Shops that machine small parts want one robot to carry them between several machine tools, a washer and a conveyor. Four parts should travel on each trip, and each may be set down at a different station.

They need a floor-standing six-axis robot arm, delivered on its own floor plate with a gripper for four parts. The stations stand all round it. It works indoors at 5 to 40 °C, in oil mist, for two shifts a day. The drive cabinet stands outside the cell and is supplied separately. It feeds the motors at 200 V; the cell supplies air at 6 bar.

Failing air must not release a part. The arm must still know its position after a power cut or routine service. Its wiring must be renewable while the robot stays bolted down.

| Item | Target or limit |
|---|---|
| Volume | 800 a year |
| Payload at tool face, gripper included | 50 kg, centre of gravity up to 250 mm ahead of the face and 100 mm off its axis |
| Reach with tool face pointing down | 1.6 m from the swing axis, at face heights of 0.35 to 1.3 m |
| Swing | any heading, a full turn |
| Tool turn, air connected | at least 300° either way |
| Speed | first three axes 160°/s, next two 220°/s, tool turn 320°/s |
| Repeatability | ±0.1 mm |
| Parts | four, up to 2.5 kg each, 25 to 45 mm wide, released singly |
| Tool face | ISO 9409-1-80-6-M8 |
| Floor anchors, existing | four M20, 1080 × 700 mm |
| Floor plate | within 1300 × 900 mm |
| Mass | arm alone 620 kg; with plate and gripper 1000 kg |

The designer's answer:

**Reach and joint loads**

1. **Arm form.** A gantry over a 1.6 m radius needs columns outside the 1300 × 900 mm plot, so I use a jointed arm. The shoulder sits 145 mm ahead of the swing axis and 605 mm above the floor. At the highest pick the wrist centre is 870 mm above it, and the links must span √(1455² + 870²) = 1695 mm. I choose an 870 mm lower arm and a 1025 mm forearm, offset 110 mm. Together they span 870 + 1031 = 1901 mm, so the elbow is still bent at the limit.

2. **Torques.** Estimated masses are 111 kg for the lower arm, 71 kg for the elbow housing, 22 kg for the forearm and 11 kg for the wrist. Stretched level, the shoulder holds 9.81 × (111 × 0.435 + 71 × 0.87 + 22 × 1.57 + 11 × 1.95 + 50 × 2.33) = 2770 N m. The other axes follow in the same way, with the housing taken as balanced about the elbow.

| Axis | Holding load, N m | Drive rated / peak, N m | Reducer rated, N m |
|---|---|---|---|
| Swing | none | 1834 / 4537 | 1960 |
| Shoulder | 2770 | 3249 / 8389 | 3724 |
| Elbow | 980 | 1213 / 3639 | 1600 |
| Roll | 223 | 257 / 744 | 420 |
| Bend | 223 | 241 / 722 | 412 |
| Twist | 49 | 175 / 526 | 245 |

Drive torque is motor torque × ratio × efficiency; for the shoulder, 27.5 × 139 × 0.85. The swing only accelerates. The stretched arm has about 530 kg m², so full speed takes 3.14 × 530 / 4537 = 0.37 s.

3. **No balancer.** A spring or gas balancer would relieve the shoulder, but it would occupy the space behind the turret. The 4.4 kW motor holds the worst load within its rating, so I leave it out.

**A full turn with the wires inside**

4. **Hollow swing joint.** Wires led outside would wrap round the base. I run them up a tube of 56 mm bore on the axis. The motor therefore stands beside it and drives a hollow 34.86:1 reducer through gears of 26 and 90 teeth.

5. **Swing stop.** A fixed post and dog take up part of the circle, so they cannot allow a full turn. A dog on the turret instead tips a 20 mm S355 toggle to either side of a notch in the base. Peak torque puts 4537 / 0.25 = 18 kN on it. In a crash it bends and is renewed.

6. **Harness.** Loose wires cross the joints between clamps, with free lengths of 790, 665 and 630 mm. A jacketed multicore would resist the twist. The base clamp hangs on a bracket whose screws face the connector opening.

**Elbow and wrist drives**

7. **One-sided arm.** The lower arm stands on the right and the shoulder motor on the left. At shoulder and elbow the reducer's own bearings carry the joint. A fork would need a second bearing line and would close the harness's way out along the axes.

8. **Elbow motor at the elbow.** Motor and reducer weigh 36 kg and add 36 × 9.81 × 0.87 = 307 N m at the shoulder, already counted above. A push rod from the shoulder would save that, but it adds two joints with play and limits folding.

9. **Wrist motors behind the elbow.** Bend and twist motors at the wrist would add 9.2 × 9.81 × 1.03 = 93 N m at the elbow, and each is 170 mm long beside the parts being loaded. Behind the elbow they need concentric shafts. The 110 mm offset lifts these over the elbow's input gear, which crosses the housing.

10. **Long shafts.** The 12 mm twist shaft turns at 3780 rpm. On end bearings alone, 1.05 m apart, it would whirl at about 1300 rpm. Two needle bearings inside the bend tube cut the longest span to 607 mm; the critical speed is then an estimated 6650 rpm, to be tested. Splines let both shafts come away with the forearm while motors and gearbox stay.

11. **Forearm joint.** The roll reducer carries 9.81 × (50 × 1.2 + 22 × 0.45 + 11 × 0.82) = 774 N m of tilt at rest. I specify roller main bearings for 2000 N m.

**Four parts, four air lines**

12. **Gripper.** Four bought jaw units close by spring and open by air. Their gap runs from 18 to 50 mm. The 600 N drive acts on two coupled jaws, giving 300 N each; at a friction of 0.15 they hold 90 N. A 2.5 kg part at full swing, 2.53 m out, pulls about 67 N. Hard braking adds 2.5 × 2.53 × 4537 / 530 = 54 N sideways, which makes √(67² + 54²) = 86 N, so a part could slip and fly off. Before release the 600 N units must give way to ones of 2 × 86 / 0.15 = about 1150 N, for the usual twofold margin. With the same piston and spring, that force would leave 16 × 600 / 1150 = 8 mm of travel a jaw, and widths from 25 to 45 mm take 10 mm, so a larger unit has to be chosen. The carrier, the room round the gripper, its mass and its centre of gravity must then be worked out again. The model still has the 600 N units. Peak torque pulls harder still when the gears' friction helps it to brake, when the arm is drawn in or when the shoulder brakes. Shoulder and elbow turning together at full speed would pull with 2.5 × (3.11² × 0.87 + 6.21² × 1.52) = 168 N. So the separately supplied controller must limit acceleration, and the speed of axes that turn together, to keep each part's pull within 86 N. Four valves and a four-way rotary union release each part singly and let the tool turn. Plain hoses would wind up.

**Making 800 a year**

- Base, turret and lower arm: sand-cast ductile iron. Cores form the wire and grease rooms, which welded plates would need many seams to enclose. The lower arm is a 216 × 113 mm box with 10 mm walls; at peak shoulder torque it sees 8,389,000 / 300,000 = 28 MPa beside its hand windows. Aluminium would bend about 2.4 times as far.
- Elbow housing, forearm and wrist: sand-cast A356, because mass there loads every joint behind it. The forearm's neck, 70 mm outside and 47 mm inside at its bearing seat, lies 67 mm behind the bend axis. At peak bend torque it sees 722,000 × 492 / 425 / 26,800 = 31 MPa.
- Casting shape: 1.2° general draft and 3 mm stock on machined faces. Paired bearing seats are bored in one set-up.
- Gears: 16MnCr5, hobbed or milled, then case-hardened. Spur flanks are ground and bevels lapped.
- Floor plate: 40 mm S235 with four welded pads, ground level afterwards. With the arm upright, peak shoulder torque also pushes with about 5.3 kN at shoulder height. That makes 8.4 + 5.3 × 0.6 = 12 kN m at the floor, which lifts each of two anchors with 12 / 0.75 / 2 = 8 kN.
- Flat covers and brackets: laser-cut sheet, bent where needed. The motor cover and the wrist's gear cover are sand-cast A356.
- Bought: motors with brakes and absolute encoders, reducers, bearings, seals, jaw units, union and valves.

**Assembly and service**

1. Bolt the swing reducer under the turret, lower both onto the base, and fit the cable tube from below.
2. Set the base on its pads; add the shoulder reducer, lower arm, shoulder duct and motor.
3. Hang the elbow housing with its reducer; add the cap, the duct and the elbow motor.
4. Build the wrist gearbox, plug in the forearm with its long shafts, and fit the wrist motors.
5. Slide on the wrist body; enter the bend reducer from the right and the cross shaft from the left; add the twist reducer, gear cover and flange.
6. Lay the harness, close its clamps with each joint at mid-range, close the turret, then fit the swing motor and the other covers.
7. Add gripper and hoses; set zero at the drilled marks.

For service, eight bolts free the forearm once the gripper's hoses are off. Grease rooms have ports; those of the wrist gearbox lie behind the motor cover. The battery is changed with the encoders' 5 V supply on, so they keep their position.

**Check against the brief**

| Target | Verdict |
|---|---|
| 800 a year | processes chosen for it; not costed |
| Payload and its offset | holding torque met on all six axes, bend tightest at 223 of 241 N m, or 223 / 80 / 1.18 = 2.4 of its motor's 3.18 N m without friction, which helps to hold; tilting load on the reducers' bearings to be tested |
| Reach | met; 1.83 m at the highest pick |
| Full swing | met, ±180° |
| Tool turn with air | met, ±360° |
| Speeds | met by each axis: 180, 178, 178, 250, 250 and 360°/s; with parts held, axes that turn together may have to run slower |
| Repeatability | to be tested |
| Part width, single release | met by the 600 N units; the larger ones must keep the width |
| Grip on 2.5 kg; hold without air | grip missed: springs close the jaws, but 600 N is too little for braking from full swing; larger units are still to be chosen, and the new force is to be tested, emergency stops on the brakes included |
| Tool face | met, six M8 on an 80 mm circle |
| Anchors and plate | place and size met, 1180 × 800 mm; the buyer must say whether the existing anchors bear 8 kN each |
| Mass | met, 550 kg and about 878 kg |
| 200 V, 6 bar | met, motors and the 600 N jaw units are rated for them; the larger units must open at 6 bar too |
| Position kept | met for power cuts and battery changes by the battery-backed encoders; not kept when the wiring is renewed or the forearm comes off, so zero must then be set again at the marks |
| Wiring renewed in place | clamps open through covers with the robot bolted down; reach to the ties inside to be tested |
| Temperature, mist, two shifts | to be tested |

Weak spots still open:

- The harness is a wearing part. If only the straight 0.33 m at the swing twists, 180° makes 545° a metre. Its life at that twist must be tested, to set when it is renewed.
- Gear play in the twist train is an estimated 1.6 arcmin at the flange. Peak torque also winds the twist shaft by 4°, or 0.07° at the flange. At a jaw unit 0.2 m off the axis the play is 0.09 mm; if repeatability fails for it, the bevels must be shimmed closer.
- Roll, bend and twist are coupled through their shafts, so the controller must compensate.
- A stalled roll drive may load the wrist's support bearing past its static rating; the load must be worked out and, if it is too high, the roll drive's peak cut or a larger bearing fitted.
- Crash energy at the swing stop is ½ × 530 × 3.14² = 2.6 kJ. The motor's rotor and its push add to that. The toggle's capacity must be worked out and tested, and a thicker one drawn if it falls short.

design.py (build123d, millimetres) builds the pieces and their assembly, and ends with product, the parts list, where each made piece names the folder of its shop programs. Its other words: bodies: what moves as one, the first standing still; joins: how the copies of a body hold; joints: a tree, each at 0 in the pose drawn; stops: copies that meet at the end of a range; couples: gears, screws, belts and cables; followers: pushed along until they touch; order: each copy with the way it comes from, and how far; show: about six seconds of the product at work; stands: false if it is held, hung or bolted down; mounted: what a wall, door or bench holds; yearly: how many are made in a year; spec: the ratings, loads, sizes and flows of such a product; drives: what moves each axis; tools: tool points with their payload; harnesses: wires and cables with their ends, holds and runs, cut to length. Part 1 of 6:

FILE: design.py
"""Six-axis handling robot, 50 kg payload, on its floor plate and with a four-fold gripper."""

import math
from collections import namedtuple
from functools import cache
from itertools import count, zip_longest

from build123d import *


# Each casting is drawn in its link's frame: x forward, y to the robot's left, z up, origin on the link's own axis.
# A face is named by the way it looks and its level; places on it are (y, z), (x, z) or (x, y).
# Outlines are corners (u, v, radius); "circles" are (u, v, radius) with a belt round them; profiles are (r, level, radius).
Facing = namedtuple("Facing", "name way level circles rise")
Seat = namedtuple("Seat", "name way level centre steps leads", defaults=[(0.8,)])  # steps: (diameter, depth); leads: the chamfers at their mouths
Groove = namedtuple("Groove", "name way level centre d width")  # level: its lower flank
Holes = namedtuple("Holes", "name way level spots d depth kind pitch", defaults=[None])  # kind: through, blind, sink, tap, tap through, ream, ream through
Bolts = namedtuple("Bolts", "name way level spots d length grip")  # way: toward the heads; level: the joint face
Motor = namedtuple("Motor", "square corner flange frame brake encoder_d encoder spigot_d circle bolt shaft_d shaft key end_screw bearing")
Reducer = namedtuple("Reducer", "flange_d flange body_d spigot front output carrier_d hub_d hub bore race input_bearing input_levels", defaults=[None, ()])
Bevel = namedtuple("Bevel", "module teeth cone face bore key hub_d back nose")  # back, nose: the hub's ends, from the apex
Key = namedtuple("Key", "width height sunk length")
Spline = namedtuple("Spline", "major_d minor_d groove")  # four straight-sided grooves, milled as the shafts are too long for the lathe and the hob
StopPin = namedtuple("StopPin", "name d shank_d seat")
Clamp = namedtuple("Clamp", "bore width length height spread")


def polar(radius, angle, centre=(0, 0)):
    return centre[0] + radius * math.cos(math.radians(angle)), centre[1] + radius * math.sin(math.radians(angle))


def ring(d, number, first=0, centre=(0, 0)):
    return [polar(d / 2, first + 360 * k / number, centre) for k in range(number)]


def clusters(d, middles, number, step):
    return [polar(d / 2, middle + step * (k - (number - 1) / 2)) for middle in middles for k in range(number)]


def oblong(u0, u1, v0, v1, *radius):
    return [(u0, v0, *radius), (u1, v0, *radius), (u1, v1, *radius), (u0, v1, *radius)]


def shifted(spots, by):
    return [(u + by[0], v + by[1], *rest) for u, v, *rest in spots]


def centred(width, height, *radius):
    return oblong(-width / 2, width / 2, -height / 2, height / 2, *radius)


def gripping(d):
    """The bore of a gear that is shrunk on a shaft of that size."""
    return round(d - d / 850, 2)


def pillow(u0, u1, v0, v1, radius):
    """The four corner circles of a rounded rectangle."""
    return oblong(u0 + radius, u1 - radius, v0 + radius, v1 - radius, radius)


# ---- Axes
SHOULDER = (145, 540)
ARM_LENGTH = 870
ELBOW_OFFSET = 110
FOREARM_LENGTH = 1025
FLANGE_REACH = 175
SWING_ANGLE, SHOULDER_ANGLE, ELBOW_ANGLE, TWIST_ANGLE = -84, 6, 6, 6
BEND_ANGLE = 90 - SHOULDER_ANGLE - ELBOW_ANGLE
CENTRE = (0, 0)

# ---- Standards and fits. Cap screws are class 12.9 and go in with thread locker; the faces round a grease room take liquid gasket.
PITCH = {3: 0.5, 4: 0.7, 5: 0.8, 6: 1, 8: 1.25, 10: 1.5, 12: 1.75, 16: 2, 20: 2.5}
CLEARANCE = {3: 3.4, 4: 4.5, 5: 5.5, 6: 6.6, 8: 9, 10: 11, 12: 13.5, 16: 17.5, 20: 22}
HEAD_D = {3: 5.5, 4: 7, 5: 8.5, 6: 10, 8: 13, 10: 16, 12: 18, 16: 24, 20: 30}
SINK_D = {4: 8, 5: 10, 6: 11, 8: 15, 10: 18, 12: 20, 16: 26}
CLOSE_SINK_D = 14  # for an M8 head beside an edge or a wall
HEX_KEY = {3: 2.5, 4: 3, 5: 4, 6: 5, 8: 6, 10: 8, 12: 10, 16: 14, 20: 17}
BUTTON_HEAD = {4: (7.6, 2.2, 2.5), 5: (9.5, 2.75, 3), 6: (10.5, 3.3, 4)}  # ISO 7380: across, high, key
FINE_PITCH = 1.5
SLIP, PRESS, BEARING_FIT, LEAD, SEAT_LEAD = 0.04, 0.02, 0.01, 0.5, 1
ALLOY_FIT, SEAL_FIT = 0.025, 0.3  # a bearing's seat over 30 mm in aluminium, N7; a seal's rubber rim
DIAMOND_LAND, DIAMOND_WAIST, DIAMOND_PLAY = 0.8, 0.7, 0.04  # a diamond pin's head: its two lands, its width between the reliefs as a share of its size, its play
EDGE_BREAK = 0.3
DRAFT, STOCK = 1.2, 3
SLOPE = math.tan(math.radians(DRAFT))
PRESSURE_ANGLE = 20
PLUG_D, PLUG_PITCH, PLUG_LENGTH = 10, 1, 8  # grease nipples and air fittings
TIE_D, TIE_SWELL, TIE_LENGTH, LONG_TIE_LENGTH = 8, 0.08, 45, 80  # grooved pins that the harness's resting branches are tied to
LARGE_CLAMP, SMALL_CLAMP = Clamp(25, 30, 50, 36, 33), Clamp(18, 30, 42, 33, 26)  # DIN 3015-1 groups 3 and 2, at both sides of each joint
ZERO_MARK = (4, 2)  # drilled on both links of each joint; they line up at its zero
GREASE_WAY_D, GREASE_MOUTH_D = 8.5, 6

# ---- Bought drives, to catalogue sizes
LARGE_MOTOR = Motor(180, 40, 18, 130, 50, 100, 45, 114.3, 200, 12, 35, 56, Key(10, 8, 5, 45), 8, (40, 80, 18))
ELBOW_MOTOR = Motor(130, 26, 12, 140, 45, 90, 40, 110, 145, 8, 24, 50, Key(8, 7, 4, 40), 8, (30, 62, 16))
WRIST_MOTOR = Motor(80, 12, 8, 110, 35, 66, 25, 70, 90, 6, 16, 26, Key(5, 5, 3, 20), 5, (20, 42, 12))
MOTOR_SPIGOT, MOTOR_COLLAR, MOTOR_SOCKET = 3, 4, 8
MOTOR_FLUTE, MOTOR_FLUTE_PITCH = (10, 4), 22  # between the large motors' cooling ribs
SWING_REDUCER = Reducer(347, 30, 288, 25, 62, 69, 250, 200, 33, 92, 13, (90, 115, 13), (-33, -3))
SHOULDER_REDUCER = Reducer(295, 27, 255, 35, 68, 75, 222, 170, 56, 52, 13)
ELBOW_REDUCER = Reducer(238, 22, 203, 14, 63, 70, 176, 150, 26, 30, 11)
ROLL_REDUCER = Reducer(176, 24, 148, 12, 52, 58, 122, 100, 14, 54, 11, (40, 52, 7), (31,))
BEND_REDUCER = Reducer(159, 10, 130, 8, 45, 51, 112, 106, 10, 27, 6, (25, 42, 9), (-8, 30))
TWIST_REDUCER = Reducer(133, 14, 108, 8, 34, 40, 90, 64, 16, 22, 6, (20, 37, 9), (-16, 6))
SUN_RISE, SUN_WIDTH = 3, 8  # the input's gear inside a reducer
CORD_D, GLAND_DEPTH = 2, 1.55  # the O ring on its spigot
SWING_RATIO, SHOULDER_RATIO, ELBOW_RATIO, ROLL_RATIO, BEND_RATIO, TWIST_RATIO = 34.86, 139, 145.6, 59, 81, 63
BEARING_6001, BEARING_6005, BEARING_6808, BEARING_6908, BEARING_7201 = (12, 28, 8), (25, 47, 12), (40, 52, 7), (40, 62, 12), (12, 32, 10)
BEARING_6201, BEARING_6803, BEARING_3807 = (12, 32, 10), (17, 26, 5), (35, 47, 10)
NEEDLE_BEARING, IDLER_NEEDLE_BEARING, LARGE_NEEDLE_BEARING = (12, 16, 14), (15, 21, 12), (25, 32, 14)  # HK1214 2RS, HK1512, HK2514 RS
SMALL_SNAP_RING, MIDDLE_SNAP_RING, LARGE_SNAP_RING = (25.7, 29.2, 1.2), (29.7, 33.2, 1.2), (43.8, 48.4, 1.5)  # SB 28, SB 32 and SB 47, as they lie in their grooves
CIRCLIP = (11.5, 15.5, 1)  # DIN 471 for 12 mm, without its lugs
SNAP_RING_GAP, SNAP_RING_SPRING = 30, 0.25  # degrees; how much further it would open
TUBE_SEAL, LARGE_SEAL, ELBOW_SEAL, ROLL_SEAL, LIP_SQUEEZE = (65, 85, 10), (50, 72, 8), (38, 55, 8), (45, 62, 8), 0.14  # DIN 3760
GEARBOX_SEAL, CHEEK_SEAL = (45, 58, 7), (40, 52, 5)
SEAL_CONE = (4, 6)  # where a shaft enters a seal against its lip: so much smaller, so long
SMALL_KEY, LARGE_KEY = Key(4, 4, 2.5, 12), Key(8, 5, 3, 12)  # DIN 6885 AB

# ---- Floor plate
PLATE_OUTLINE, PLATE_THICK = oblong(-590, 590, -510, 290, 10), 40
ANCHOR_SPOTS, ANCHOR_D = oblong(-540, 540, -460, 240), 22
PLATE_SLOT = oblong(466, 488, -250, -28, 10)
PAD_D, PAD_THICK, PAD_STOCK, PAD_SPREAD = 160, 25, 0.4, 172  # ground level, tapped and reamed together after welding
MOUNT_LEVEL = PLATE_THICK + PAD_THICK

# ---- Base
FOOT_OUTLINE, FOOT_THICK = oblong(-227.5, 227.5, -227.5, 227.5, 60), 28
FOOT_NEAR, FOOT_FAR, FOOT_WASHER = 160, 200, (21, 37, 3)
FOOT_BOLTS = Bolts("Foot bolt", "+Z", 0, oblong(-FOOT_FAR, FOOT_FAR, -FOOT_NEAR, FOOT_NEAR) + oblong(-FOOT_NEAR, FOOT_NEAR, -FOOT_FAR, FOOT_FAR), 20, 50, 26)
FOOT_DOWELS = Holes("Foot dowel", "-Z", 0, [(195, 115), (195, -115)], 12, FOOT_THICK, "ream through")
BASE_DRUM = [(0, 10), (213, 10), (209, 200, 4), (196, 200, 4), (193, 140, 8), (0, 140)]
BASE_BOX, BASE_BOX_TOP = oblong(-355.5, -120, -139, 139, 14), 192
BOX_RIM, BOX_RIM_TOP = oblong(-355.5, -332, -145, 145, 5), 197
DECK_UNDERSIDE = 112
BASE_ROOM = [(0, -10), (200, -10), (197, DECK_UNDERSIDE, 14), (29, DECK_UNDERSIDE), (29, 150), (0, 150)]
BOX_ROOM, BOX_ROOM_SPAN = oblong(-127, 127, 12, 180, 12), (-334, -120)
BOX_MOUTH = oblong(-112, 112, 32, 162, 12)
BOX_PAD, BOX_PAD_FACE = oblong(-72, 34, 104, 144, 8), -214  # on the drum's back, facing the panel's mouth
BASE_COVER_D, BASE_COVER_THICK, BASE_COVER_LEVEL, WEEP_D = 428, 2, 3, 6  # sunk into the foot
BASE_COVER_SCREWS = Bolts("Base cover screw", "-Z", BASE_COVER_LEVEL, ring(414, 8, 22.5), 4, 8, BASE_COVER_THICK)
PANEL_FACE, PANEL_THICK, PANEL_OUTLINE = -350, 5, oblong(-132, 132, 12, 182, 8)
PANEL_SCREWS = Bolts("Panel screw", "-X", PANEL_FACE, [(y, z) for y in (-121, -51, 51, 121) for z in (22, 172)], 6, 16, PANEL_THICK)
POWER_SOCKET, SIGNAL_SOCKET, USER_SOCKET, AIR_INLET, PANEL_EARTH = (-88, 97), (-14, 97), (38, 135), (38, 60), (-51, 97)
HOOD_SOCKET, HOOD_FLANGE, HOOD_CUTOUT, HOOD_HOLES, HOOD_DEPTH = (43, 120, 27), (43, 140, 4), (35, 112), (32, 130), 12  # Han 24 B
HOOD_LEVER = oblong(-28.5, 28.5, 30, 74, 8)  # one of its two locking levers
EARTH_WASHER, EARTH_BAR, EARTH_TERMINALS, EARTH_PITCH = (5.3, 10, 1), (12, 122, 10), 9, 10
BASE_EARTH_WASHER, EARTH_FACE_D = (8.4, 15, 0.8), 24  # on a spot face that is kept free of paint
BASE_EARTH = Bolts("Base earth screw", "-X", BOX_PAD_FACE + 1, [(-52, 124)], 8, 16, BASE_EARTH_WASHER[2])
# The base's clamp is closed round the harness in front of the panel's mouth, and goes in on a hanger whose screws face that mouth
HANGER_THICK, HANGER_WIDTH, HANGER_LENGTH, HANGER_LEG, HANGER_LEVEL = 5, 52, 58, 74, 62
HANGER_SCREWS = Bolts("Hanger screw", "-X", BOX_PAD_FACE, ring(28, 2, 0, (0, 124)), 6, 16, HANGER_THICK)
BASE_CLAMP_AT = (HANGER_LENGTH - LARGE_CLAMP.width / 2, 0)
BASE_CLAMP_SCREWS = Bolts("Large clamp screw", "+Z", 0, ring(LARGE_CLAMP.spread, 2, 90, BASE_CLAMP_AT), 6, 45, LARGE_CLAMP.height)
ROUND_SOCKET = [(0, -12), (10, -12), (10, 0), (15, 0), (15, 5), (11.5, 5), (11.5, 22), (0, 22)]  # M23, on an M20 thread
AIR_UNION = [(3, -22), (7, -22), (7, -12), (8, -12), (8, 0), (13, 0), (13, 22), (8.3, 22), (8.3, 10), (3, 10)]  # Rc 3/8, on an M16 thread
BOARD_CENTRE, BOARD_SIZE, BOARD_THICK, BOARD_HOLES, BOARD_HOLE_D, STANDOFF = (83, 128), 50, 1.6, 42, 3.2, 10
BATTERY_CENTRE, BATTERY_SIZE, BATTERY_EARS = (83, 66), (54, 32, 18), 44

# ---- Swing joint
SWING_FACE = 204
DECK_LEVEL = SWING_FACE - SWING_REDUCER.output
SWING_OUTPUT_BOLTS = Bolts("Swing output bolt", "-Z", DECK_LEVEL, ring(204, 12, 15), 16, 45, 21)
SWING_CASE_BOLTS = Bolts("Swing case bolt", "-Z", SWING_FACE, ring(320, 16, 11.25), 12, 50, SWING_REDUCER.flange)
TUBE_D, TUBE_BORE, TUBE_COLLAR_D, TUBE_COLLAR, TUBE_LENGTH = 65, 56, 72, 5, 190
TUBE_LEVEL = DECK_UNDERSIDE + 2
EDGE_BUSH = [(25.5, -10, 1), (28.02, -10), (28.02, 0), (31, 0), (31, 4, 1), (25.5, 4, 3.5)]  # keeps the wires off the tube's rims
SWING_MODULE, SWING_PINION_TEETH, CENTRE_GEAR_TEETH = 2.5, 26, 90
CENTRE_GEAR_LEVEL, CENTRE_GEAR_WIDTH, CENTRE_GEAR_WEB, CENTRE_GEAR_BORE, CENTRE_GEAR_RECESS_D = 258, 20, 10, 80, 190
CENTRE_GEAR_SCREWS = Bolts("Centre gear screw", "+Z", CENTRE_GEAR_LEVEL, ring(108, 6), 8, 20, CENTRE_GEAR_WEB)
SWING_INPUT = [(34, 20), (49, 20), (49, 12), (44.98, 12), (44.98, -36), (65, -36), (65, -54), (39.98, -54), (39.98, -60), (34, -60)]
SWING_MOTOR_BEARING, SWING_MOTOR_FACE = 110, 314
SWING_MOTOR_AT = polar(SWING_MODULE * (SWING_PINION_TEETH + CENTRE_GEAR_TEETH) / 2, SWING_MOTOR_BEARING)
SWING_PINION_LENGTH, SWING_PINION_WIDTH, SWING_PINION_HUB_D = 54, 24, 50
LARGE_WASHER, SMALL_WASHER = (8.4, 44, 3), (5.3, 22, 3)

# ---- Swing stop: a dog on the turret tips a toggle in a notch of the base against one of two buffers, 1 degree past half a turn each way
# Behind the buffer the toggle meets the notch's flank. It bears the drive's peak, and in a crash it bends over the flank and is renewed.
STOP_PAD, STOP_PAD_TOP, STOP_PAD_FACE = oblong(150, 266, -120, 120, 12), 154, 240
TOGGLE_PIVOT, TOGGLE_HALF, TOGGLE_WAIST, TOGGLE_LENGTH, TOGGLE_TIP_R, TOGGLE_THICK, TOGGLE_LEAN, TOGGLE_PLAY = (0, 50), 25, 100, 170, 12, 20, 16, 0.25
NOTCH_LEAN, NOTCH_R, NOTCH_LENGTH = 18, TOGGLE_HALF + 1, 125
PIVOT_D, PIVOT_LENGTH, PIVOT_THREAD, PIVOT_HEAD = 25, 30, (20, 27), (36, 16, 12)  # ISO 7379; head: across, high, key
TOGGLE_END_PLAY = 1.5  # more than the rolled plate's thickness strays
PIVOT_SEAT = PIVOT_LENGTH - TOGGLE_THICK - TOGGLE_END_PLAY
TOGGLE_BUFFER, TOGGLE_BUFFER_REACH = (12, 30, 20), 56
SWING_DOG, SWING_DOG_HALF = [(-266, 198, 4), (-238, 198, 2), (-238, 205), (-205, 205), (-205, 272), (-236, 272, 20), (-266, 236, 12)], 20

# ---- Turret
TURRET_DISC = [(0, SWING_FACE - 8), (232, SWING_FACE - STOCK), (232, 256, 14), (165, 299, 40), (0, 304)]
UPRIGHT_HALF, TURRET_WALL, DRUM_R, DRUM_FACE = 42, 11, 160, 45
UPRIGHT = [(-214, 240), (207, 240), (214, 340, 80), (278, 465), (60, 640), (-60, 528, 90), (-290, 528, 10), (-290, 492, 14), (-214, 440, 50)]
UPRIGHT_ROOM = [(-202, 305, 12), (198, 305, 12), (205, 352, 40), (250, 440, 12), (60, 514, 12), (-202, 514, 12)]
GEAR_ROOM = [(0, 190), (140, 190), (140, 284, 12), (30, 284), (30, 320), (0, 320)]
RIM_GROOVE = [(178, 190), (219, 190), (217, 248, 10), (155, 286, 8), (155, 243, 6), (179, 238, 4)]
PINION_ROOM = [(0, 241), (41, 241, 6), (41, 330), (0, 330)]
DRUM_ROOM = [(0, -60), (124, -60), (123, -12, 3), (90, -12), (89, 22, 8), (30, 22), (30, 60), (0, 60)]
MOTOR_PAD_HALF, MOTOR_PAD_FOOT = 99, 236
GUARD_FRONT = [(84, 82, 3), (118, 48, 8), (118, -34, 3), (137, -34, 6), (137, 56, 14), (97, 96, 6)]  # from the shoulder axis
GUARD_UNDER = [(118, -20), (118, -49, 8), (49, -118, 8), (-30, -118, 4), (-30, -135, 6), (56, -135, 14), (135, -56, 14), (135, -20)]
GUARD_FRONT_END, GUARD_UNDER_END = 195, 145
SWING_NIPPLES, SWING_NIPPLE_LEVEL = [(-104, -200), (20, -226)], 236  # on spot faces in the disc's rim
# Ribs cross the rim's groove behind the dog, under the front lug and round the grease ways
RIM_RIBS = [oblong(-230, -150, -28, 28), oblong(110, 230, -92, -52), *[oblong(x - 10, x + 10, -230, 0) for x, _ in SWING_NIPPLES]]
DUCT_WINDOW, HAND_WINDOW = oblong(-136, -79, 328, 384, 14), [(-192, 352, 10), (-136, 324, 10), (-114, 492, 10), (-192, 492, 10)]
# Cover, screws and clamp lie clear of the swing motor, so that they come off while it stays
TURRET_COVER, TURRET_COVER_THICK, COVER_GROMMET = [(-207, 324, 6), (-126, 324, 20), (-101, 508, 8), (-207, 508, 6)], 2, (-162, 372)
TURRET_COVER_SEAT = Facing("Cover seat", "+Y", UPRIGHT_HALF - 2, pillow(-235, -94, 323, 525, 25), STOCK)
TURRET_COVER_SCREWS = Bolts("Turret cover screw", "+Y", TURRET_COVER_SEAT.level, [(-200, 342), (-200, 421), (-200, 501), (-110, 501), (-170, 331)], 4, 8, TURRET_COVER_THICK)
TURRET_CLAMP_AT = (-166, 442)
TURRET_CLAMP_SCREWS = BASE_CLAMP_SCREWS._replace(way="+Y", level=TURRET_WALL - UPRIGHT_HALF, spots=ring(LARGE_CLAMP.spread, 2, 0, TURRET_CLAMP_AT))
DUCT_FOOT = (-160, -55, 314, 398)
DUCT_SCREWS = Bolts("Shoulder duct screw", "+Y", -DRUM_FACE, oblong(-148, -67, 338, 385), 8, 25, DRUM_FACE - UPRIGHT_HALF + TURRET_WALL)
ACCESS_HOLES = Holes("Access plug", "+Y", UPRIGHT_HALF, DUCT_SCREWS.spots[1:3], 16, TURRET_WALL, "tap through", FINE_PITCH)  # pass the duct's front screws and their driver
EYEBOLT = (16, 27, 35, 63)  # DIN 580 M16: thread, its length, eye inside, outside
# The robot is slung from both eyes, with the shoulder at -90 and the elbow at 0.
EYEBOLTS = [((-255, 0), 525, -55), ((SHOULDER[0], 12), 697, 0)]  # place, level, angle
TURRET_GROMMET, GROMMET_HOLE = (145, 338), 32
GROMMET_OFFSETS, SIGNAL_BORE, POWER_BORES = {"power": -5, "signal": 9}, 6, {"swing": 10.5, "shoulder": 13.5, "elbow": 8}
# A stop pin bears its drive's peak. In a crash its slim end folds while the thick shank and the seat stay whole
SHOULDER_PIN, ELBOW_PIN, STOP_REACH, STOP_ROOT = StopPin("Stop pin", 36, 45, 62), StopPin("Elbow stop pin", 27, 50, 56), 36, 1.5
BUFFER_D, BUFFER_LENGTH, BUFFER_STRETCH = 56, 32, 1
STOP_LUG_R, STOP_LUG_FACE = 38, -90
SHOULDER_STOPS = [polar(159, along, polar(142, across, SHOULDER)) for along, across in ((180, 270), (315, 225))]  # 2 degrees past the range
STOP_LUGS = [  # both run down into the disc, and the rear one up to the upright's roof
    [(*SHOULDER_STOPS[0], STOP_LUG_R), (SHOULDER_STOPS[0][0], 290, STOP_LUG_R)],
    [(*SHOULDER_STOPS[0], STOP_LUG_R - 4), (-46, 505, 20)],
    [(*SHOULDER_STOPS[1], STOP_LUG_R), (122, 280, STOP_LUG_R)],
]
STOP_BACKING, STOP_BACKING_FACE = oblong(-54, 110, 290, 530), -20  # the wall is thicker behind the lugs
SHOULDER_CASE_BOLTS = Bolts("Shoulder case bolt", "-Y", -DRUM_FACE, ring(276, 20, 9, SHOULDER), 10, 45, SHOULDER_REDUCER.flange)
SHOULDER_INPUT = [(17.5, 4), (25, 4), (25, 70), (18, 78), (18, 140), (7.5, 140), (7.5, 66), (4.5, 66), (4.5, 58), (17.5, 58)]

# ---- Shoulder duct
DUCT_WALL, DUCT_INNER, DUCT_PARTING, DUCT_OUTER = 6, -240, -248, -315
DUCT_ROOT = [(*SHOULDER, 62), (-141, 379, 26), (-141, 296, 26), (-88, 296, 26)]
DUCT_CROWN = [(132, 524, 46), (-136, 362, 24), (-136, 298, 24), (-92, 298, 24)]
CABLE_BORE, DUCT_HAND_HOLE = 92, (22, 443)
DUCT_CLAMP_AT, DUCT_SLOPE = (-30, 400), 38
DUCT_CLAMP_SCREWS = Bolts("Duct clamp screw", "+Y", DUCT_PARTING, ring(SMALL_CLAMP.spread, 2, 90 + DUCT_SLOPE, DUCT_CLAMP_AT), 6, 40, DUCT_INNER - DUCT_PARTING)

# ---- Lower arm
ELBOW_AT = (0, ARM_LENGTH)
ARM_PARTING, ARM_WALL, ARM_INNER, ARM_CORNER = -136, 10, -92, 20
ARM_ROWS = [  # z, half width, outer y, inner y, inner corners' radius
    (42, 104, -219, ARM_INNER, 18),
    (150, 108, -205, ARM_INNER, 18),
    (635, 108, -205, ARM_INNER, 18),
    (750, 110, -220, -129, 5),
    (ARM_LENGTH, 110, -220, -129, 5),
]
HUB_FACE, HUB_BACK, HUB_R, BOSS_END = -86, -145, 151, -237
ARM_HUB = [(0, HUB_FACE + STOCK), (HUB_R - 1.2, HUB_FACE + STOCK), (HUB_R, ARM_PARTING), (HUB_R - 1, -174, 20), (122, -174, 6), (118, HUB_BACK, 8), (0, HUB_BACK)]
ARM_BOSS = [(0, -140), (68, -140), (66, -218, 3), (61, -218), (60, BOSS_END, 3), (0, BOSS_END)]
ARM_THROAT = oblong(-32, 32, -196, HUB_BACK, 5)  # the harness's way from boss to shank
HEAD_FACE, HEAD_BACK, HEAD_RIM, HEAD_R = -128, -184, -222, 115
ARM_HEAD = [(0, HEAD_FACE + STOCK), (HEAD_R - 0.3, HEAD_FACE + STOCK), (HEAD_R, ARM_PARTING), (HEAD_R - 2, HEAD_RIM - STOCK, 7), (0, HEAD_RIM - STOCK)]
HEAD_MOUTH_R = 88
ARM_WINDOWS, ARM_WINDOW, ARM_COVER, ARM_COVER_THICK, ARM_COVER_LEVEL = (270, 540), (80, 110), (116, 146), 2, ARM_INNER - 2
ARM_EARTH = Bolts("Arm earth screw", "+Y", -183, [(-28, ARM_WINDOWS[1])], 5, 8, EARTH_WASHER[2])
ARM_CLAMPS = [(0, ARM_WINDOWS[0] + 85), (0, ARM_WINDOWS[1] - 85)]
ARM_CLAMP_SCREWS = Bolts("Arm clamp screw", "+Y", ARM_INNER - ARM_WALL, [spot for centre in ARM_CLAMPS for spot in ring(SMALL_CLAMP.spread, 2, 0, centre)], 6, 45, ARM_WALL)
ARM_STRUT, ARM_STRUT_FACE = oblong(-110, 110, 139, 179), -126  # from wall to wall, where the shoulder's stops meet the shank
BUNG_LENGTH = 58  # closes a bolt's counterbore where that breaks into the shank
ELBOW_STOP_R, STRIKER_R, STRIKER_ANGLE, STRIKER_ROOT, STRIKER_FACE = 152, 22, 33.5, (70, 690), -94  # lugs that the elbow's stop pin meets
ARM_COVER_HOLES = oblong(-49, 49, -62, 62)
ARM_COVER_SCREWS = Bolts("Arm cover screw", "+Y", ARM_COVER_LEVEL, [(x, z + level) for level in ARM_WINDOWS for x, z in ARM_COVER_HOLES], 5, 10, ARM_COVER_THICK)
SHOULDER_OUTPUT_BOLTS = Bolts("Shoulder output bolt", "-Y", -DRUM_FACE - SHOULDER_REDUCER.output, clusters(186, (30, 150, 270), 5, 14), 12, 40, 23)

# ---- Elbow joint
ELBOW_FACE, ELBOW_MOTOR_FACE = -94, 90
ELBOW_OUTPUT_BOLTS = Bolts("Elbow output bolt", "-Y", ELBOW_FACE - ELBOW_REDUCER.output, [(x, z + ARM_LENGTH) for x, z in clusters(144, (90, 210, 330), 4, 17)], 10, 35, 18)
ELBOW_CASE_BOLTS = Bolts("Elbow case bolt", "-Y", ELBOW_FACE, ring(221, 16, 11.25), 8, 40, ELBOW_REDUCER.flange)
ELBOW_INPUT = [(12, 4), (19, 4), (19, 58), (14, 66), (14, 225), (7.5, 225), (7.5, 60), (4.5, 60), (4.5, 52), (12, 52)]
ELBOW_CAP = [(85, -STOCK), (108, -STOCK), (107.5, 12, 6), (80, 46, 10), (64, 46, 3), (62, 52, 2), (47, 52, 2), (48, 39, 3), (76, 39, 6), (84, 24, 10)]
CAP_SCREWS = Bolts("Elbow cap screw", "+Z", 0, ring(197, 6), 6, 20, 9)

# ---- Elbow duct, along its own x
ELBOW_DUCT_REACH, ELBOW_DUCT_ANGLE, ELBOW_DUCT_R = 228, 37, 42
ELBOW_DUCT_AT = polar(ELBOW_DUCT_REACH, ELBOW_DUCT_ANGLE)
CHANNEL, CHANNEL_INNER, CHANNEL_FACE = [(0, 0, 48), (ELBOW_DUCT_REACH, 0, 40)], -281, -335
DUCT_COLLAR = [(0, -277), (57, -278.5), (57, -296, 6), (0, -298)]
DUCT_PAD_FACE, DUCT_FLANGE = -89, 9
ELBOW_DUCT_SCREWS = Bolts("Elbow duct screw", "-Y", DUCT_PAD_FACE, oblong(ELBOW_DUCT_REACH - 16, ELBOW_DUCT_REACH + 16, -48, 48), 6, 20, DUCT_FLANGE - 2)
LID_OUTLINE, LID_THICK, LID_MOUTH = oblong(-36, 252, -27, 27, 3), 2, oblong(-18, 234, -23, 23, 12)
LID_SCREWS = Bolts("Duct lid screw", "-Y", CHANNEL_FACE, [(x, z) for x in (-27, 243) for z in (-20, 20)], 4, 8, LID_THICK)
CHANNEL_CLAMP_AT = (140, 0)
CHANNEL_CLAMP_SCREWS = DUCT_CLAMP_SCREWS._replace(level=CHANNEL_INNER - DUCT_WALL, spots=ring(SMALL_CLAMP.spread, 2, 90, CHANNEL_CLAMP_AT), grip=DUCT_WALL - 0.2)

# ---- Elbow housing
ROLL_AXIS = (0, ELBOW_OFFSET)
HOUSING_RIGHT, HOUSING_LEFT, WING_END, HOUSING_TOP, HOUSING_WALL = -80, 120, 258, 217, 8
SEAM = -122  # behind the elbow reducer's boss
HOUSING_SILL = 14  # the wall under the mouth is thick enough to feed the screws' bosses on it
HOUSING_SIDE = [(-140, -36), (-52, -124, 60), (95, -124, 40), (156, -96, 30), (238, 4, 30), (238, HOUSING_TOP, 20), (-140, HOUSING_TOP)]
WING_FRONT, WING_BOTTOM = 49, -20
WING_SIDE = [(-140, WING_BOTTOM), (-71, WING_BOTTOM, 22), (-71, 71, 14), (WING_FRONT, 71, 22), (WING_FRONT, HOUSING_TOP, 18), (-140, HOUSING_TOP)]  # underside
HOUSING_CHEEK = [(80, HOUSING_LEFT), (238, 92)]
NOSE_FACE, NOSE_R, NOSE_BACK = 250, 88, 220
DUCT_PAD = oblong(94, 236, 76, 200, 14)
DUCT_LEDGE, DUCT_LEDGE_END = oblong(122, 232, 197, 208, 4), -114
ELBOW_BOSS_R, ELBOW_BOSS_BACK = 119, -58
MOTOR_WELL = oblong(-69, 69, -69, 69, 27)
INPUT_TUNNEL = [(0, -110), (98, -110), (98, -82), (79, -82), (78, -66, 4), (19, -66), (19, 20), (24, 30), (24, 130), (0, 130)]
HOUSING_CAPS = [((-88, 20), 40), ((-32, 121), 60)]
HOUSING_GROMMET = (178, 36)
ELBOW_STOP, STOP_PAD_R, STOP_BOSS_R, STOP_BOSS_END = polar(ELBOW_STOP_R, 45), 36, 45, -26  # one pin ends both ways, 3 degrees past the range
STOP_RIBS, STOP_RIB_HALF = [(40, HOUSING_TOP), (215, -20)], 9  # from its boss to the roof and to the sloping floor
ROLL_WALL = (204, 216)  # closes the roll reducer's grease room
ROLL_ROOM = [(0, 200), (28, 200), (28, ROLL_WALL[1]), (62, ROLL_WALL[1], 4), (62, 240), (70, 240), (70, 258), (0, 258)]
ARM_SOCKET, ARM_AIR, OUTLET_FACE = (222, 180), (176, 180), 43
OUTLET_WALL = 10  # no thicker than the walls round it can feed
COVER_END, COVER_WALL, COVER_CHAMFER = -300, 5, [(-250, HOUSING_TOP - 3), (-300, 162)]
COVER_SCREWS = Bolts("Motor cover screw", "-X", SEAM, [(-56, 202), (58, 202), (244, 160), (244, 40), (58, -5), (-40, -5)], 6, 85, 73)
COVER_BOSS_R, COVER_GROOVE_R, COVER_SPOT_FACE = 11, 8, 1.5

# ---- Wrist gearbox
WRIST_MODULE, WRIST_PINION_TEETH, SHAFT_GEAR_TEETH, ROLL_PINION_TEETH, ROLL_GEAR_TEETH, WRIST_GEAR_WIDTH = 1.5, 33, 39, 42, 72, 12
SHAFT_DISTANCE = WRIST_MODULE * (WRIST_PINION_TEETH + SHAFT_GEAR_TEETH) / 2
ROLL_DISTANCE = WRIST_MODULE * (ROLL_PINION_TEETH + ROLL_GEAR_TEETH) / 2
WRIST_MOTOR_BEARINGS = {"roll": 0, "bend": 90, "twist": 270}
WRIST_MOTORS = {axis: polar(ROLL_DISTANCE if axis == "roll" else SHAFT_DISTANCE, angle, ROLL_AXIS) for axis, angle in WRIST_MOTOR_BEARINGS.items()}
GEARBOX_FACE, GEARBOX_FLOOR, BULKHEAD_FRONT, MOTOR_PLATE_THICK = -70, -9, 17, 12
WRIST_MOTOR_FACE = GEARBOX_FACE - MOTOR_PLATE_THICK
GEAR_LEVELS = {"twist": -67, "bend": -52, "roll": -31}
SHAFT_STARTS = {"roll": -26, "bend": -44, "twist": -67}
WRIST_PINION_HUB_D = 28
GEARBOX = [(*WRIST_MOTORS["roll"], 37), (*WRIST_MOTORS["bend"], 30), (*ROLL_AXIS, 65), (*WRIST_MOTORS["twist"], 30)]
MOTOR_PLATE = [(129, 110, 12), (115, 139, 12), (29, 193, 12), (-29, 193, 12), (-58, 166, 12), (-58, 54, 12), (-29, 27, 12), (29, 27, 12), (115, 81, 12)]
PLATE_SCREWS = Bolts("Motor plate screw", "-X", GEARBOX_FACE, [(133, 110), (67, 172), (-58, 165), (-54, 52), (67, 48)], 6, 25, MOTOR_PLATE_THICK)
PLATE_DOWELS = Holes("Motor plate dowel", "-X", GEARBOX_FACE, [(50, 182), (-46, 177)], 6, 10, "ream")
ROLL_TUBE_D, ROLL_TUBE_BORE, ROLL_TUBE_BODY_D, ROLL_TUBE_LENGTH, ROLL_TUBE_SEATS = 40, 29, ROLL_SEAL[0], 282, (30, 24)
SEAL_TRACK_D, ROLL_SHOULDER_D = ROLL_TUBE_BODY_D - 0.1, 42.4  # the roll tube's nitrided and ground body, h11, and where the cone that opens the seals begins
ROLL_BEARING_LEVEL, ROLL_GEAR_HUB_D = GEARBOX_FLOOR + 1, 50
GEARBOX_SEAL_LEVEL = ROLL_BEARING_LEVEL + BEARING_6908[2] + 3
ROLL_INPUT = [(gripping(ROLL_TUBE_D) / 2, -18), (26.5, -18), (26.5, 30), (19.98, 30), (19.98, 37), (15, 37), (15, 8), (gripping(ROLL_TUBE_D) / 2, 8)]  # its nose floats in the reducer's input bearing
BEND_TUBE_D, BEND_TUBE_STOCK_D, BEND_TUBE_BORE, SHAFT_D, SHAFT_STOCK_D, SHAFT_LEAD = 25, 25.4, 15.4, 12, 12.5, 1
NEEDLE_DEPTH, NEEDLE_WAY_D = 218, 16.2
# The bend and twist gears stay in the gearbox on their own bearings; the long shafts plug into them, and come away with the forearm.
BEND_SPLINE, TWIST_SPLINE, SPLINE_PLAY = Spline(24.6, 22, Key(8, 5, 2.5, 24)), Spline(11.6, 9.5, Key(4, 4, 2, 25)), 0.05
SPLINE_SIDES, SPLINE_MOUTH = {"+X": 0, "+Y": 90, "-X": 180, "-Y": 270}, (2.5, 20)  # each groove flares over this length and at this angle, to find its tooth
ROLL_GEAR_COLLAR, BEND_GEAR_SHOULDER, TWIST_GEAR_SHOULDER = (58, 6), (38, 3), (19.5, 3)  # across, long
GEAR_BEARING_RELIEF, WAVE_WASHER = (24, 1), (21, 25.8, 1)  # the washer, 2.5 high when free, presses the stack of gears and bearings together
PULLER_CIRCLE = 84

# ---- Forearm, along the roll axis from the elbow
ROLL_CASE_BOLTS = Bolts("Roll case bolt", "+X", NOSE_FACE, ring(162, 12, 15, ROLL_AXIS), 8, 40, ROLL_REDUCER.flange)
ROOT_START, ROOT_END, ROOT_D, ROOT_BORE, ROOT_FLOOR, ROOT_LIP = NOSE_FACE + ROLL_REDUCER.output, 410, 149, 112, 14, 4
ROOT_FLAT, ROOT_FLAT_END = 71, 60  # four flats in line with the ribs: from the axis, and from the root's start
ROLL_OUTPUT_BOLTS = Bolts("Roll output bolt", "+X", ROOT_START, ring(92, 8, 22.5), 8, 30, ROOT_FLOOR)
FOREARM_BOLTS = Bolts("Forearm bolt", "+X", ROOT_END, clusters(131, (45, 135, 225, 315), 2, 22), 8, 30, 14)
FOREARM_TUBE = [(0, 399), (75, 404), (75, 425, 2), (56, 426, 1), (53, 570, 900), (50, 720, 900), (46, 860, 300), (42, 910, 200), (35, 952, 60), (35, 1000), (0, 1000)]
FOREARM_RIBS, RIB_ROOT, RIB_TIP = [(0, 420), (74, 420), (74, 430, 30), (49, 595), (0, 595)], 28, (16, 78)
FOREARM_HEAD = [(0, -45), (60, -43.5), (60, -12, 8), (50, -4, 6), (50, 28, 12), (24, 43.5), (0, 44.5)]  # about the bend axis
FOREARM_SNOUT = [(0, 990), (36.5, 990), (36.5, 1066, 3), (0, 1067)]
FOREARM_ROOM = [(0, 390), (47, 390), (45, 570), (42, 720), (38, 860), (34, 904), (21, 936), (21, 994), (28, 994), (28, 1100), (0, 1100)]
HEAD_ROOM = [(0, -60), (32, -60), (32, 12, 10), (17, 27), (17, 60), (0, 60)]
ACCESSORY_PADS, ACCESSORY_PAD, ACCESSORY_LEVEL, ACCESSORY_SPREAD = (720, 845), (26, 64), 60, 20
WRIST_AT = (FOREARM_LENGTH, 0)
BRACKET_OUTLINE, BRACKET_THICK = oblong(-25, 25, -38, 112, 3), 5
BRACKET_SCREWS = Bolts("Hose bracket screw", "+Z", ACCESSORY_LEVEL, [(ACCESSORY_PADS[1], y) for y in (-ACCESSORY_SPREAD, ACCESSORY_SPREAD)], 8, 16, BRACKET_THICK)
HOSE_CLAMP, CLAMP_OUT, CLAMP_ANGLE = Clamp(16, 20, 42, 25, 28), 88, 12
WRIST_CLAMP = HOSE_CLAMP._replace(bore=11)
END_CAP_D, END_CAP_THICK, END_CAP_LEVEL = 62, 7, 33

# ---- Wrist, from the wrist centre, x toward the flange
BEND_FACE, RING_FACE, HEAD_LEFT, CHEEK_INNER, CHEEK_FLOOR, GEAR_COVER_FACE, TWIST_FACE = -88, -78, 41, 43, 56, 70, 118
BEND_OUTPUT_LEVEL = BEND_FACE + BEND_REDUCER.output
BEND_OUTPUT_BOLTS = Bolts("Bend output bolt", "-Y", BEND_OUTPUT_LEVEL, [(x + FOREARM_LENGTH, z) for x, z in clusters(88, (90, 270), 4, 23)], 8, 65, 51)
BEND_CASE_BOLTS = Bolts("Bend case bolt", "-Y", RING_FACE, ring(145, 12, 15), 6, 30, 16)
REDUCER_COVER = [(65, 0), (79.5, 0), (79.5, 11), (77.5, 13), (64, 13), (58, 19), (50, 19), (48, 17), (0, 17), (0, 11), (54, 11), (56, 9), (65, 9)]
REDUCER_COVER_PROFILE = [(REDUCER_COVER[0][0] + SEAT_LEAD, 0), *REDUCER_COVER[1:], (REDUCER_COVER[0][0], 2.5 * SEAT_LEAD)]  # with a lead-in for the O ring
WRIST_BARREL = [(0, 65), (28, 66, 8), (67.5, 103, 12), (67.5, TWIST_FACE + STOCK), (0, TWIST_FACE + STOCK + 4)]
WRIST_RING, WRIST_RING_SPAN = [(0, 0, 80)], (RING_FACE - STOCK - 1.5, -46.5)
WRIST_WEB, WRIST_WEB_SPAN = [(0, 0, 76), (84, -22, 32), (84, 22, 32)], (-72, -48)
GEAR_CASE = [(0, 0, 47), (83, -16, 34), (83, 16, 34)]
GEAR_CASE_ROOM = [(0, 0, 32), (82.5, 0, 28)]
BARREL_ROOM = [(0, 71.5), (26, 72, 4), (50, 95, 6), (50, 130), (0, 130)]
TWIST_GEAR_ROOM = [(95.5, -12, 15), (95.5, 12, 15)]
TWIST_GEAR_CASE = [(95, -13, 21), (95, 0, 22), (95, 13, 21), (95, 0, 22)]  # walls that room in between barrel and cheek
GEAR_COVER_TOP, GEAR_COVER_WALL, GEAR_COVER_SLOPE = 102, 5, [(52, 102), (117, 80)]
HORN, HORN_CLAMP = [(-20, 0, 36), (-76, 0, 15)], -66
GEAR_COVER_SCREWS = Bolts("Gear cover screw", "+Y", GEAR_COVER_FACE, [(x, side * z) for x, z in ((-20, 34), (22, 39), (64, 40), (102, 32)) for side in (-1, 1)], 5, 20, 10)
TWIST_CASE_BOLTS = Bolts("Twist case bolt", "+X", TWIST_FACE, ring(121, 12, 15)[1:-1], 5, 25, TWIST_REDUCER.flange)
COVER_DOWELS = Holes("Gear cover dowel", "+Y", GEAR_COVER_FACE, [(0, 39.5), (84, -40)], 6, 8, "ream")

# ---- Wrist gear train
INCLINE, TWIST_APEX = 30, 158
CROSS_APEX = TWIST_APEX * math.tan(math.radians(INCLINE))
APEX_DISTANCE = math.hypot(TWIST_APEX, CROSS_APEX)
BEND_BEVEL = Bevel(2.5, 22, 45, 8, gripping(BEND_TUBE_D), LARGE_KEY, 36, 40, None)
BEND_BEVEL_PINION = BEND_BEVEL._replace(hub_d=40, back=52)  # its long hub holds the ball bearing that locates the twist shaft
MITRE_BEVEL = Bevel(2.5, 14, 45, 6.5, gripping(SHAFT_D), SMALL_KEY, 20, 27, None)
SHIM, LARGE_SHIM, BEARING_SPACER = (12.1, 18, 0.5), (25.1, 31, 0.5), (12.1, 17, 4)  # chosen at assembly: they set the bevels' cones and the bearings' preload
BEND_TUBE_BEARINGS, BEND_INPUT_SHOULDER = BEND_BEVEL_PINION.back + LARGE_SHIM[2], BEND_BEVEL.back + LARGE_SHIM[2]  # the faces behind the bend bevels' shims, from the wrist centre
LOCATING_BEARING = MITRE_BEVEL.back + SHIM[2]  # its front face, behind the wrist centre
CROSS_BEARINGS = [MITRE_BEVEL.back + SHIM[2] + k * (BEARING_7201[2] + BEARING_SPACER[2]) for k in (0, 1)]  # back to back
CROSS_BEVEL = Bevel(2.5, 14, (90 - INCLINE) / 2, 6, gripping(SHAFT_D), SMALL_KEY, 20, CROSS_APEX - CROSS_BEARINGS[1] - BEARING_7201[2] - SHIM[2], None)
CROSS_WASHER = (4.3, 16, 4)  # a screw in each end of the cross shaft clamps its bevels, shims, inner rings and spacer together
TWIST_BEVEL = Bevel(3, 14, INCLINE / 2, 7, gripping(SHAFT_D), SMALL_KEY, 20, 82, 69)
TWIST_INPUT_SEAT = [TWIST_APEX - end - TWIST_FACE for end in (TWIST_BEVEL.nose, TWIST_BEVEL.back)]
TWIST_INPUT_TIP = 2  # carries a circlip, as the teeth push this bevel away from its shoulder
BEVEL_ADDENDUM, BEVEL_DEDENDUM, BEVEL_BACKLASH = 0.8, 1.15, 0.1
SLEEVE_FLANGE_D, SLEEVE_RIB_D = 51.5, 27.5  # the flange passes through the support bearing's seat in the wrist body
SLEEVE_SCREWS = Bolts("Sleeve screw", "+Y", 37, shifted(clusters(46, (90, 270), 3, 40), WRIST_AT), 3, 10, 3)
IDLER_BOSS, IDLER_BOSS_R, IDLER_NEEDLE, IDLER_SHOULDER_D, INCLINED_STOCK_D = (42, 97), 18, 56, 24, 16
IDLER_FACE = APEX_DISTANCE - TWIST_BEVEL.back
IDLER_SHOULDER = IDLER_FACE - BEARING_SPACER[2] - 2 * BEARING_6001[2]
MITRE_END, CROSS_END, BEND_END, BEND_TUBE_END = 15, 27, 28, 40  # where the shafts end, from their gears' apexes
BEND_TUBE_LENGTH = FOREARM_LENGTH - BEND_TUBE_END - SHAFT_STARTS["bend"]
TWIST_SHAFT_LENGTH = FOREARM_LENGTH - MITRE_END - SHAFT_STARTS["twist"]
CROSS_SHAFT_LENGTH = round(CROSS_APEX - CROSS_END - MITRE_END)
INCLINED_SHAFT_LENGTH = round(APEX_DISTANCE - TWIST_BEVEL.nose - CROSS_END)

# ---- Tool flange, ISO 9409-1-80-6-M8; its face is z = 0 and the gripper hangs below
FLANGE_D, FLANGE_BORE, FLANGE_BORE_DEPTH, FLANGE_CIRCLE, FLANGE_LIP = 100, 50, 8, 80, 4
FLANGE_THICK = FLANGE_REACH - TWIST_FACE - TWIST_REDUCER.output
FLANGE_SCREWS = Bolts("Flange screw", "-Z", FLANGE_THICK, clusters(66, (30, 150, 210, 330), 2, 22), 6, 20, 10)
FLANGE_PINS = [Holes("Tool dowel", "-Z", 0, [(0, FLANGE_CIRCLE / 2)], 8, FLANGE_THICK, "ream through"), Holes("Second pin", "-Z", 0, [(0, -FLANGE_CIRCLE / 2)], 6, 10, "ream")]
FLANGE_DOWELS = Holes("Flange dowel", "+Z", FLANGE_THICK, ring(62, 2, 75), 8, 10, "ream")  # into the reducer's carrier

# ---- Gripper
SWIVEL_D, SWIVEL_HEIGHT, SWIVEL_HUB_D, SWIVEL_SPIGOT = 132, 38, 104, 6  # a bought rotary union passes each unit's air across the twist axis
SWIVEL_RING, SWIVEL_COLLAR, SWIVEL_PORT_FACE, AIR_WAY_D = (-26, -1), 11.5, 74, 2.5
SWIVEL_LEVEL, SWIVEL_OUTLET_LEVEL = sum(SWIVEL_RING) / 2, SWIVEL_COLLAR / 2 - SWIVEL_HEIGHT
SWIVEL_INLETS, SWIVEL_INLET_ANGLE = [(9 * k, SWIVEL_LEVEL + 4.5 * k) for k in (-1.5, -0.5, 0.5, 1.5)], 55
SWIVEL_OUTLETS = (140, 25, 155, 40)  # their angles, in the units' order
TORQUE_PIN_D, TORQUE_PIN_END = 10, 110
STRAP_THICK, STRAP_CLAMP_AT, STRAP_SLOT = 5, (132, 0), TORQUE_PIN_D + 0.3  # a fork on the gear cover that only keeps the union's ring from turning
STRAP_SIDE = [(30, -41, 4), (50, -41, 4), (90, -22, 20), (146, -22, 10), (165, -13, 10), (197, -13, 3), (197, -STRAP_SLOT / 2, 1), (180, -STRAP_SLOT / 2, 2)]
STRAP_SCREWS = Bolts("Strap screw", "+Y", GEAR_COVER_TOP, [(41, -34.5), (41, 34.5)], 5, 16, STRAP_THICK)
ADAPTER_SCREWS = Bolts("Adapter screw", "-Z", 0, ring(FLANGE_CIRCLE, 6), 8, 40, 27)
CARRIER_THICK, CARRIER_HALF, CARRIER_REACH, CARRIER_BACK, CARRIER_HUB = 20, 34, 122, 160, 60
CARRIER_SCREWS = Bolts("Carrier screw", "-Z", -SWIVEL_HEIGHT, centred(40, 104), 8, 20, 10)
CARRIER_DOWELS = Holes("Carrier dowel", "+Z", -SWIVEL_HEIGHT, ring(108, 2, 90), 6, 8, "ream")
UNIT_SIZE, UNIT_TOP, UNIT_HOLES = (120, 78, 88), -27, 22
UNIT_PORT, UNIT_PINS = (0, UNIT_SIZE[1] / 2 + 8, -50), 11
UNIT_HOLE_LEVEL, UNIT_TOP_HOLES = -21, centred(44, 66)
GUIDE_SIZE, JAW_SIZE, JAW_SPREAD, JAW_STROKE = (112, 56, 36), (30, 30, 14), 37, 16
JAW_PINION_D, JAW_RACK = 12, (55, 6, 8)
FINGER_THICK, FINGER_HOLES = 12, [(0, -138), (0, -156)]
FINGER_DOWEL = Holes("Finger dowel", "-Y", FINGER_THICK / 2, [(0, -147)], 5, 8, "ream through")
FINGER = [(-13, -127, 2), (-13, -172, 6), (-3, -190, 10), (-3, -228, 4), (-12, -234, 2), (-12, -250, 2), (4, -250, 6), (15, -222, 20), (15, -127, 2)]
VALVE_SIZE, VALVE_START, VALVE_BRACKET_THICK, VALVE_BRACKET_WIDTH = (52, 40, 40), 140, 3, 44
VALVE_BRACKET_SCREWS = Bolts("Valve bracket screw", "+X", OUTLET_FACE, [(ARM_AIR[0] + side * 11, 128) for side in (-1, 1)], 6, 12, VALVE_BRACKET_THICK)


# ======== Sketches and features

WAYS = {"+X": (1, 0, 0), "-X": (-1, 0, 0), "+Y": (0, 1, 0), "-Y": (0, -1, 0), "+Z": (0, 0, 1), "-Z": (0, 0, -1)}


def sign(way):
    return 1 if way[0] == "+" else -1


def opposite(way):
    return ("-" if way[0] == "+" else "+") + way[1]


def point(axis, level, u, v):
    return Vector({"X": (level, u, v), "Y": (u, level, v), "Z": (u, v, level)}[axis[-1]])


def on(way, level, spot=CENTRE, angle=0):
    """A place on a face: z looks the face's way, and x lies at that angle from u toward v."""
    return Plane(point(way, level, *spot), x_dir=point(way, 0, *polar(1, angle)), z_dir=WAYS[way]).location


def closed(runs, axis, level):
    """A face from single points and three-point arcs, with straight lines between them."""
    runs = [[point(axis, level, *spot) for spot in run] for run in runs]
    edges = []
    for run, following in zip(runs, runs[1:] + runs[:1]):
        if len(run) == 3:
            edges.append(Edge.make_three_point_arc(*run))
        if (following[0] - run[-1]).length > 1e-6:
            edges.append(Edge.make_line(run[-1], following[0]))
    return Face(Wire(edges))


def outline(corners, axis="Z", level=0):
    """A polygon whose corners are rounded where they name a radius."""
    runs = []
    for before, corner, after in zip(corners[-1:] + corners[:-1], corners, corners[1:] + corners[:1]):
        if len(corner) < 3:
            runs.append([corner])
            continue
        here = Vector(corner[:2])
        back, ahead = (Vector(before[:2]) - here).normalized(), (Vector(after[:2]) - here).normalized()
        half = math.acos(back.dot(ahead)) / 2
        leg, bulge = corner[2] / math.tan(half), corner[2] / math.sin(half) - corner[2]
        runs.append([(p.X, p.Y) for p in (here + back * leg, here + (back + ahead).normalized() * bulge, here + ahead * leg)])
    return closed(runs, axis, level)


def belt(circles, axis="Z", level=0, grow=0):
    """The face inside a belt that runs anticlockwise round circles."""
    if len(circles) == 1:
        u, v, r = circles[0]
        return Face(Wire.make_circle(r + grow, Plane(on("+" + axis[-1], level, (u, v)))))
    normals = [math.degrees(math.atan2(b[1] - a[1], b[0] - a[0]) - math.acos((a[2] - b[2]) / math.dist(a[:2], b[:2]))) for a, b in zip(circles, circles[1:] + circles[:1])]
    runs = []
    for (u, v, r), start, end in zip(circles, normals[-1:] + normals[:-1], normals):
        runs.append([polar(r + grow, start + (end - start) % 360 * share, (u, v)) for share in (0, 0.5, 1)])
    return closed(runs, axis, level)


def inset(face, wall):
    return Face(face.outer_wire().offset_2d(-wall)) if wall else face


def turned(profile, axis="Z", centre=CENTRE):
    """A profile revolved about an axis through centre."""
    with BuildPart() as part:
        revolve(outline(profile, "Y"), Axis.Z)
    return part.solid().transform_shape(Plane(on("+" + axis, 0, centre)).reverse_transform)


def rod(d, start, end, axis="Z", centre=CENTRE):
    return turned(oblong(0, d / 2, start, end), axis, centre)


def slab(face, way, height, draft=0, edge=0):
    """A face extruded one way, with draft, and rounded at its far edge."""
    direction = Vector(WAYS[way])
    with BuildPart() as part:
        extrude(face if face.normal_at().dot(direction) > 0 else -face, height)
        if draft:
            walls = [f for f in part.faces() if abs(f.normal_at().dot(direction)) < 1e-6]
            add(part.solid().draft(walls, Plane(face.center(), z_dir=direction), draft), mode=Mode.REPLACE)
        if edge:
            fillet(part.faces().sort_by(Axis((0, 0, 0), direction))[-1].edges(), edge)
    return part.solid()


def lens(circles, y0, y1, edge=0):
    """A cheek between y0 and y1 whose two sides have draft from the parting z = 0."""
    high = max(abs(v) + r for _, v, r in circles) + 1
    lean = high * SLOPE
    section = outline([(y0, 0), (y0 + lean, -high), (y1 - lean, -high), (y1, 0), (y1 - lean, high), (y0 + lean, high)], "X")
    with BuildPart() as part:
        add(slab(belt(circles, "Y", y0 - 1), "+Y", y1 - y0 + 1.2, edge=edge))
        extrude(section, max(abs(u) + r for u, _, r in circles) + 1, both=True, mode=Mode.INTERSECT)
    return part.solid()


def blend(shape, radius):
    """Adds a shape to the casting that is being built, with a fillet where the two meet."""
    add(shape)
    fillet(edges(Select.NEW), radius)


def tap_drill(holes):
    """Diameter and depth of the hole under a thread."""
    pitch = holes.pitch or PITCH[holes.d]
    return round(holes.d - pitch + 0.01, 1), holes.depth + 2 * pitch


def cutters(cut):
    """The metal that a facing, a seat, a groove or a group of holes takes away."""
    if isinstance(cut, Facing):
        return [slab(belt(cut.circles, cut.way, cut.level), cut.way, cut.rise)]
    if isinstance(cut, Groove):
        return [on(cut.way, cut.level, cut.centre) * rod(cut.d, 0, cut.width)]
    if isinstance(cut, Seat):
        profile, top = [], 0
        for (d, depth), lead in zip_longest(cut.steps, cut.leads, fillvalue=0):
            profile += dict.fromkeys([(d / 2 + lead, -top), (d / 2, -top - lead), (d / 2, -depth)])
            top = depth
        return [on(cut.way, cut.level, cut.centre) * turned([(0, STOCK), (profile[0][0], STOCK), *profile, (0, -top)])]
    over = 2 if "through" in cut.kind else 0
    profile = [(0, 0.5), (cut.d / 2, 0.5), (cut.d / 2, -cut.depth - over)]
    if cut.kind == "tap":
        core, depth = tap_drill(cut)
        profile += [(core / 2, -cut.depth), (core / 2, -depth)]
    if cut.kind == "ream":
        profile += [(cut.d / 2 - 0.1, -cut.depth), (cut.d / 2 - 0.1, -cut.depth - 0.5)]
    tool = turned(profile + [(0, profile[-1][1] - 0.3 * cut.d * (cut.kind == "blind"))])
    return [on(cut.way, cut.level, spot) * tool for spot in cut.spots]


def machine(cuts):
    """Takes the cuts from the part that is being built."""
    for kinds in ((Facing,), (Seat, Groove)):
        for cut in cuts:
            if isinstance(cut, kinds):
                add(cutters(cut), mode=Mode.SUBTRACT, clean=False)
    for sinks in (True, False):
        tools = [tool for cut in cuts if isinstance(cut, Holes) and (cut.kind == "sink") == sinks for tool in cutters(cut)]
        if tools:
            add(tools, mode=Mode.SUBTRACT, clean=False)


def head_level(bolts):
    return bolts.level + sign(bolts.way) * bolts.grip


def passing(bolts):
    """Clearance holes, drilled from the joint face."""
    return Holes(bolts.name, opposite(bolts.way), bolts.level, bolts.spots, CLEARANCE[bolts.d], bolts.grip, "through")


def sunk(bolts, depth):
    """Counterbores or spot faces under the heads."""
    return Holes(bolts.name, bolts.way, head_level(bolts) + sign(bolts.way) * depth, bolts.spots, SINK_D[bolts.d], depth, "sink")


def tapped(bolts, through=None):
    """The threads that the bolts go into: blind, or through a wall so thick."""
    depth = through or math.ceil(bolts.length - bolts.grip + 1.6 * PITCH[bolts.d])
    return Holes(bolts.name, bolts.way, bolts.level, bolts.spots, bolts.d, depth, "tap through" if through else "tap")


def reversed_holes(holes):
    """The same through holes, drilled from their other end."""
    return holes._replace(way=opposite(holes.way), level=holes.level - sign(holes.way) * holes.depth)


def zero_mark(way, level, spot):
    return Holes("Zero mark", way, level, [spot], *ZERO_MARK, "blind")


def grease_port(way, level, spot, end):
    """A plug's thread, and the way that is drilled on from it to a mouth at end."""
    return [Holes("Grease plug", way, level, [spot], PLUG_D, PLUG_LENGTH + 2, "tap", PLUG_PITCH), Holes("Grease way", way, level, [spot], GREASE_WAY_D, abs(level - end) + GREASE_MOUTH_D, "blind")]


def snap_groove(way, level, snap_ring):
    return Groove("Snap ring groove", way, level, CENTRE, snap_ring[1] + 0.1, snap_ring[2] + 0.1)


def motor_bolts(name, motor, way, level, centre, length):
    return Bolts(name, way, level, ring(motor.circle, 4, 45, centre), motor.bolt, length, motor.flange)


def keyway_top(d, key):
    return d / 2 + key.height - key.sunk + 0.3


def keyway(d, key, start, end):
    """A hub's keyway, toward +x."""
    return slab(outline(oblong(0, keyway_top(d, key), -key.width / 2, key.width / 2), "Z", start), "+Z", end - start)


def keyseats(d, key, ends):
    """A shaft's keyseats, toward +x and open at those ends."""
    r, straight = (key.width - PRESS) / 2, key.length - key.width / 2
    return [slab(belt([(0, end - straight, r), (0, end + straight, r)], "X", d / 2 - key.sunk), "+X", key.height) for end in ends]


def key_block(d, key, start):
    return slab(outline(oblong(d / 2 - key.sunk, d / 2 - key.sunk + key.height, -key.width / 2, key.width / 2), "Z", start), "+Z", key.length)


def half_tooth(module, teeth, radius, backlash):
    """Half the angle that an involute tooth takes up at a radius."""
    pressure = math.radians(PRESSURE_ANGLE)
    roll = math.acos(min(1, module * teeth / 2 * math.cos(pressure) / radius))
    return math.degrees((math.pi / 2 - backlash / module) / teeth + math.tan(pressure) - pressure - math.tan(roll) + roll)


def spur_backlash(module):
    return 0.04 * module
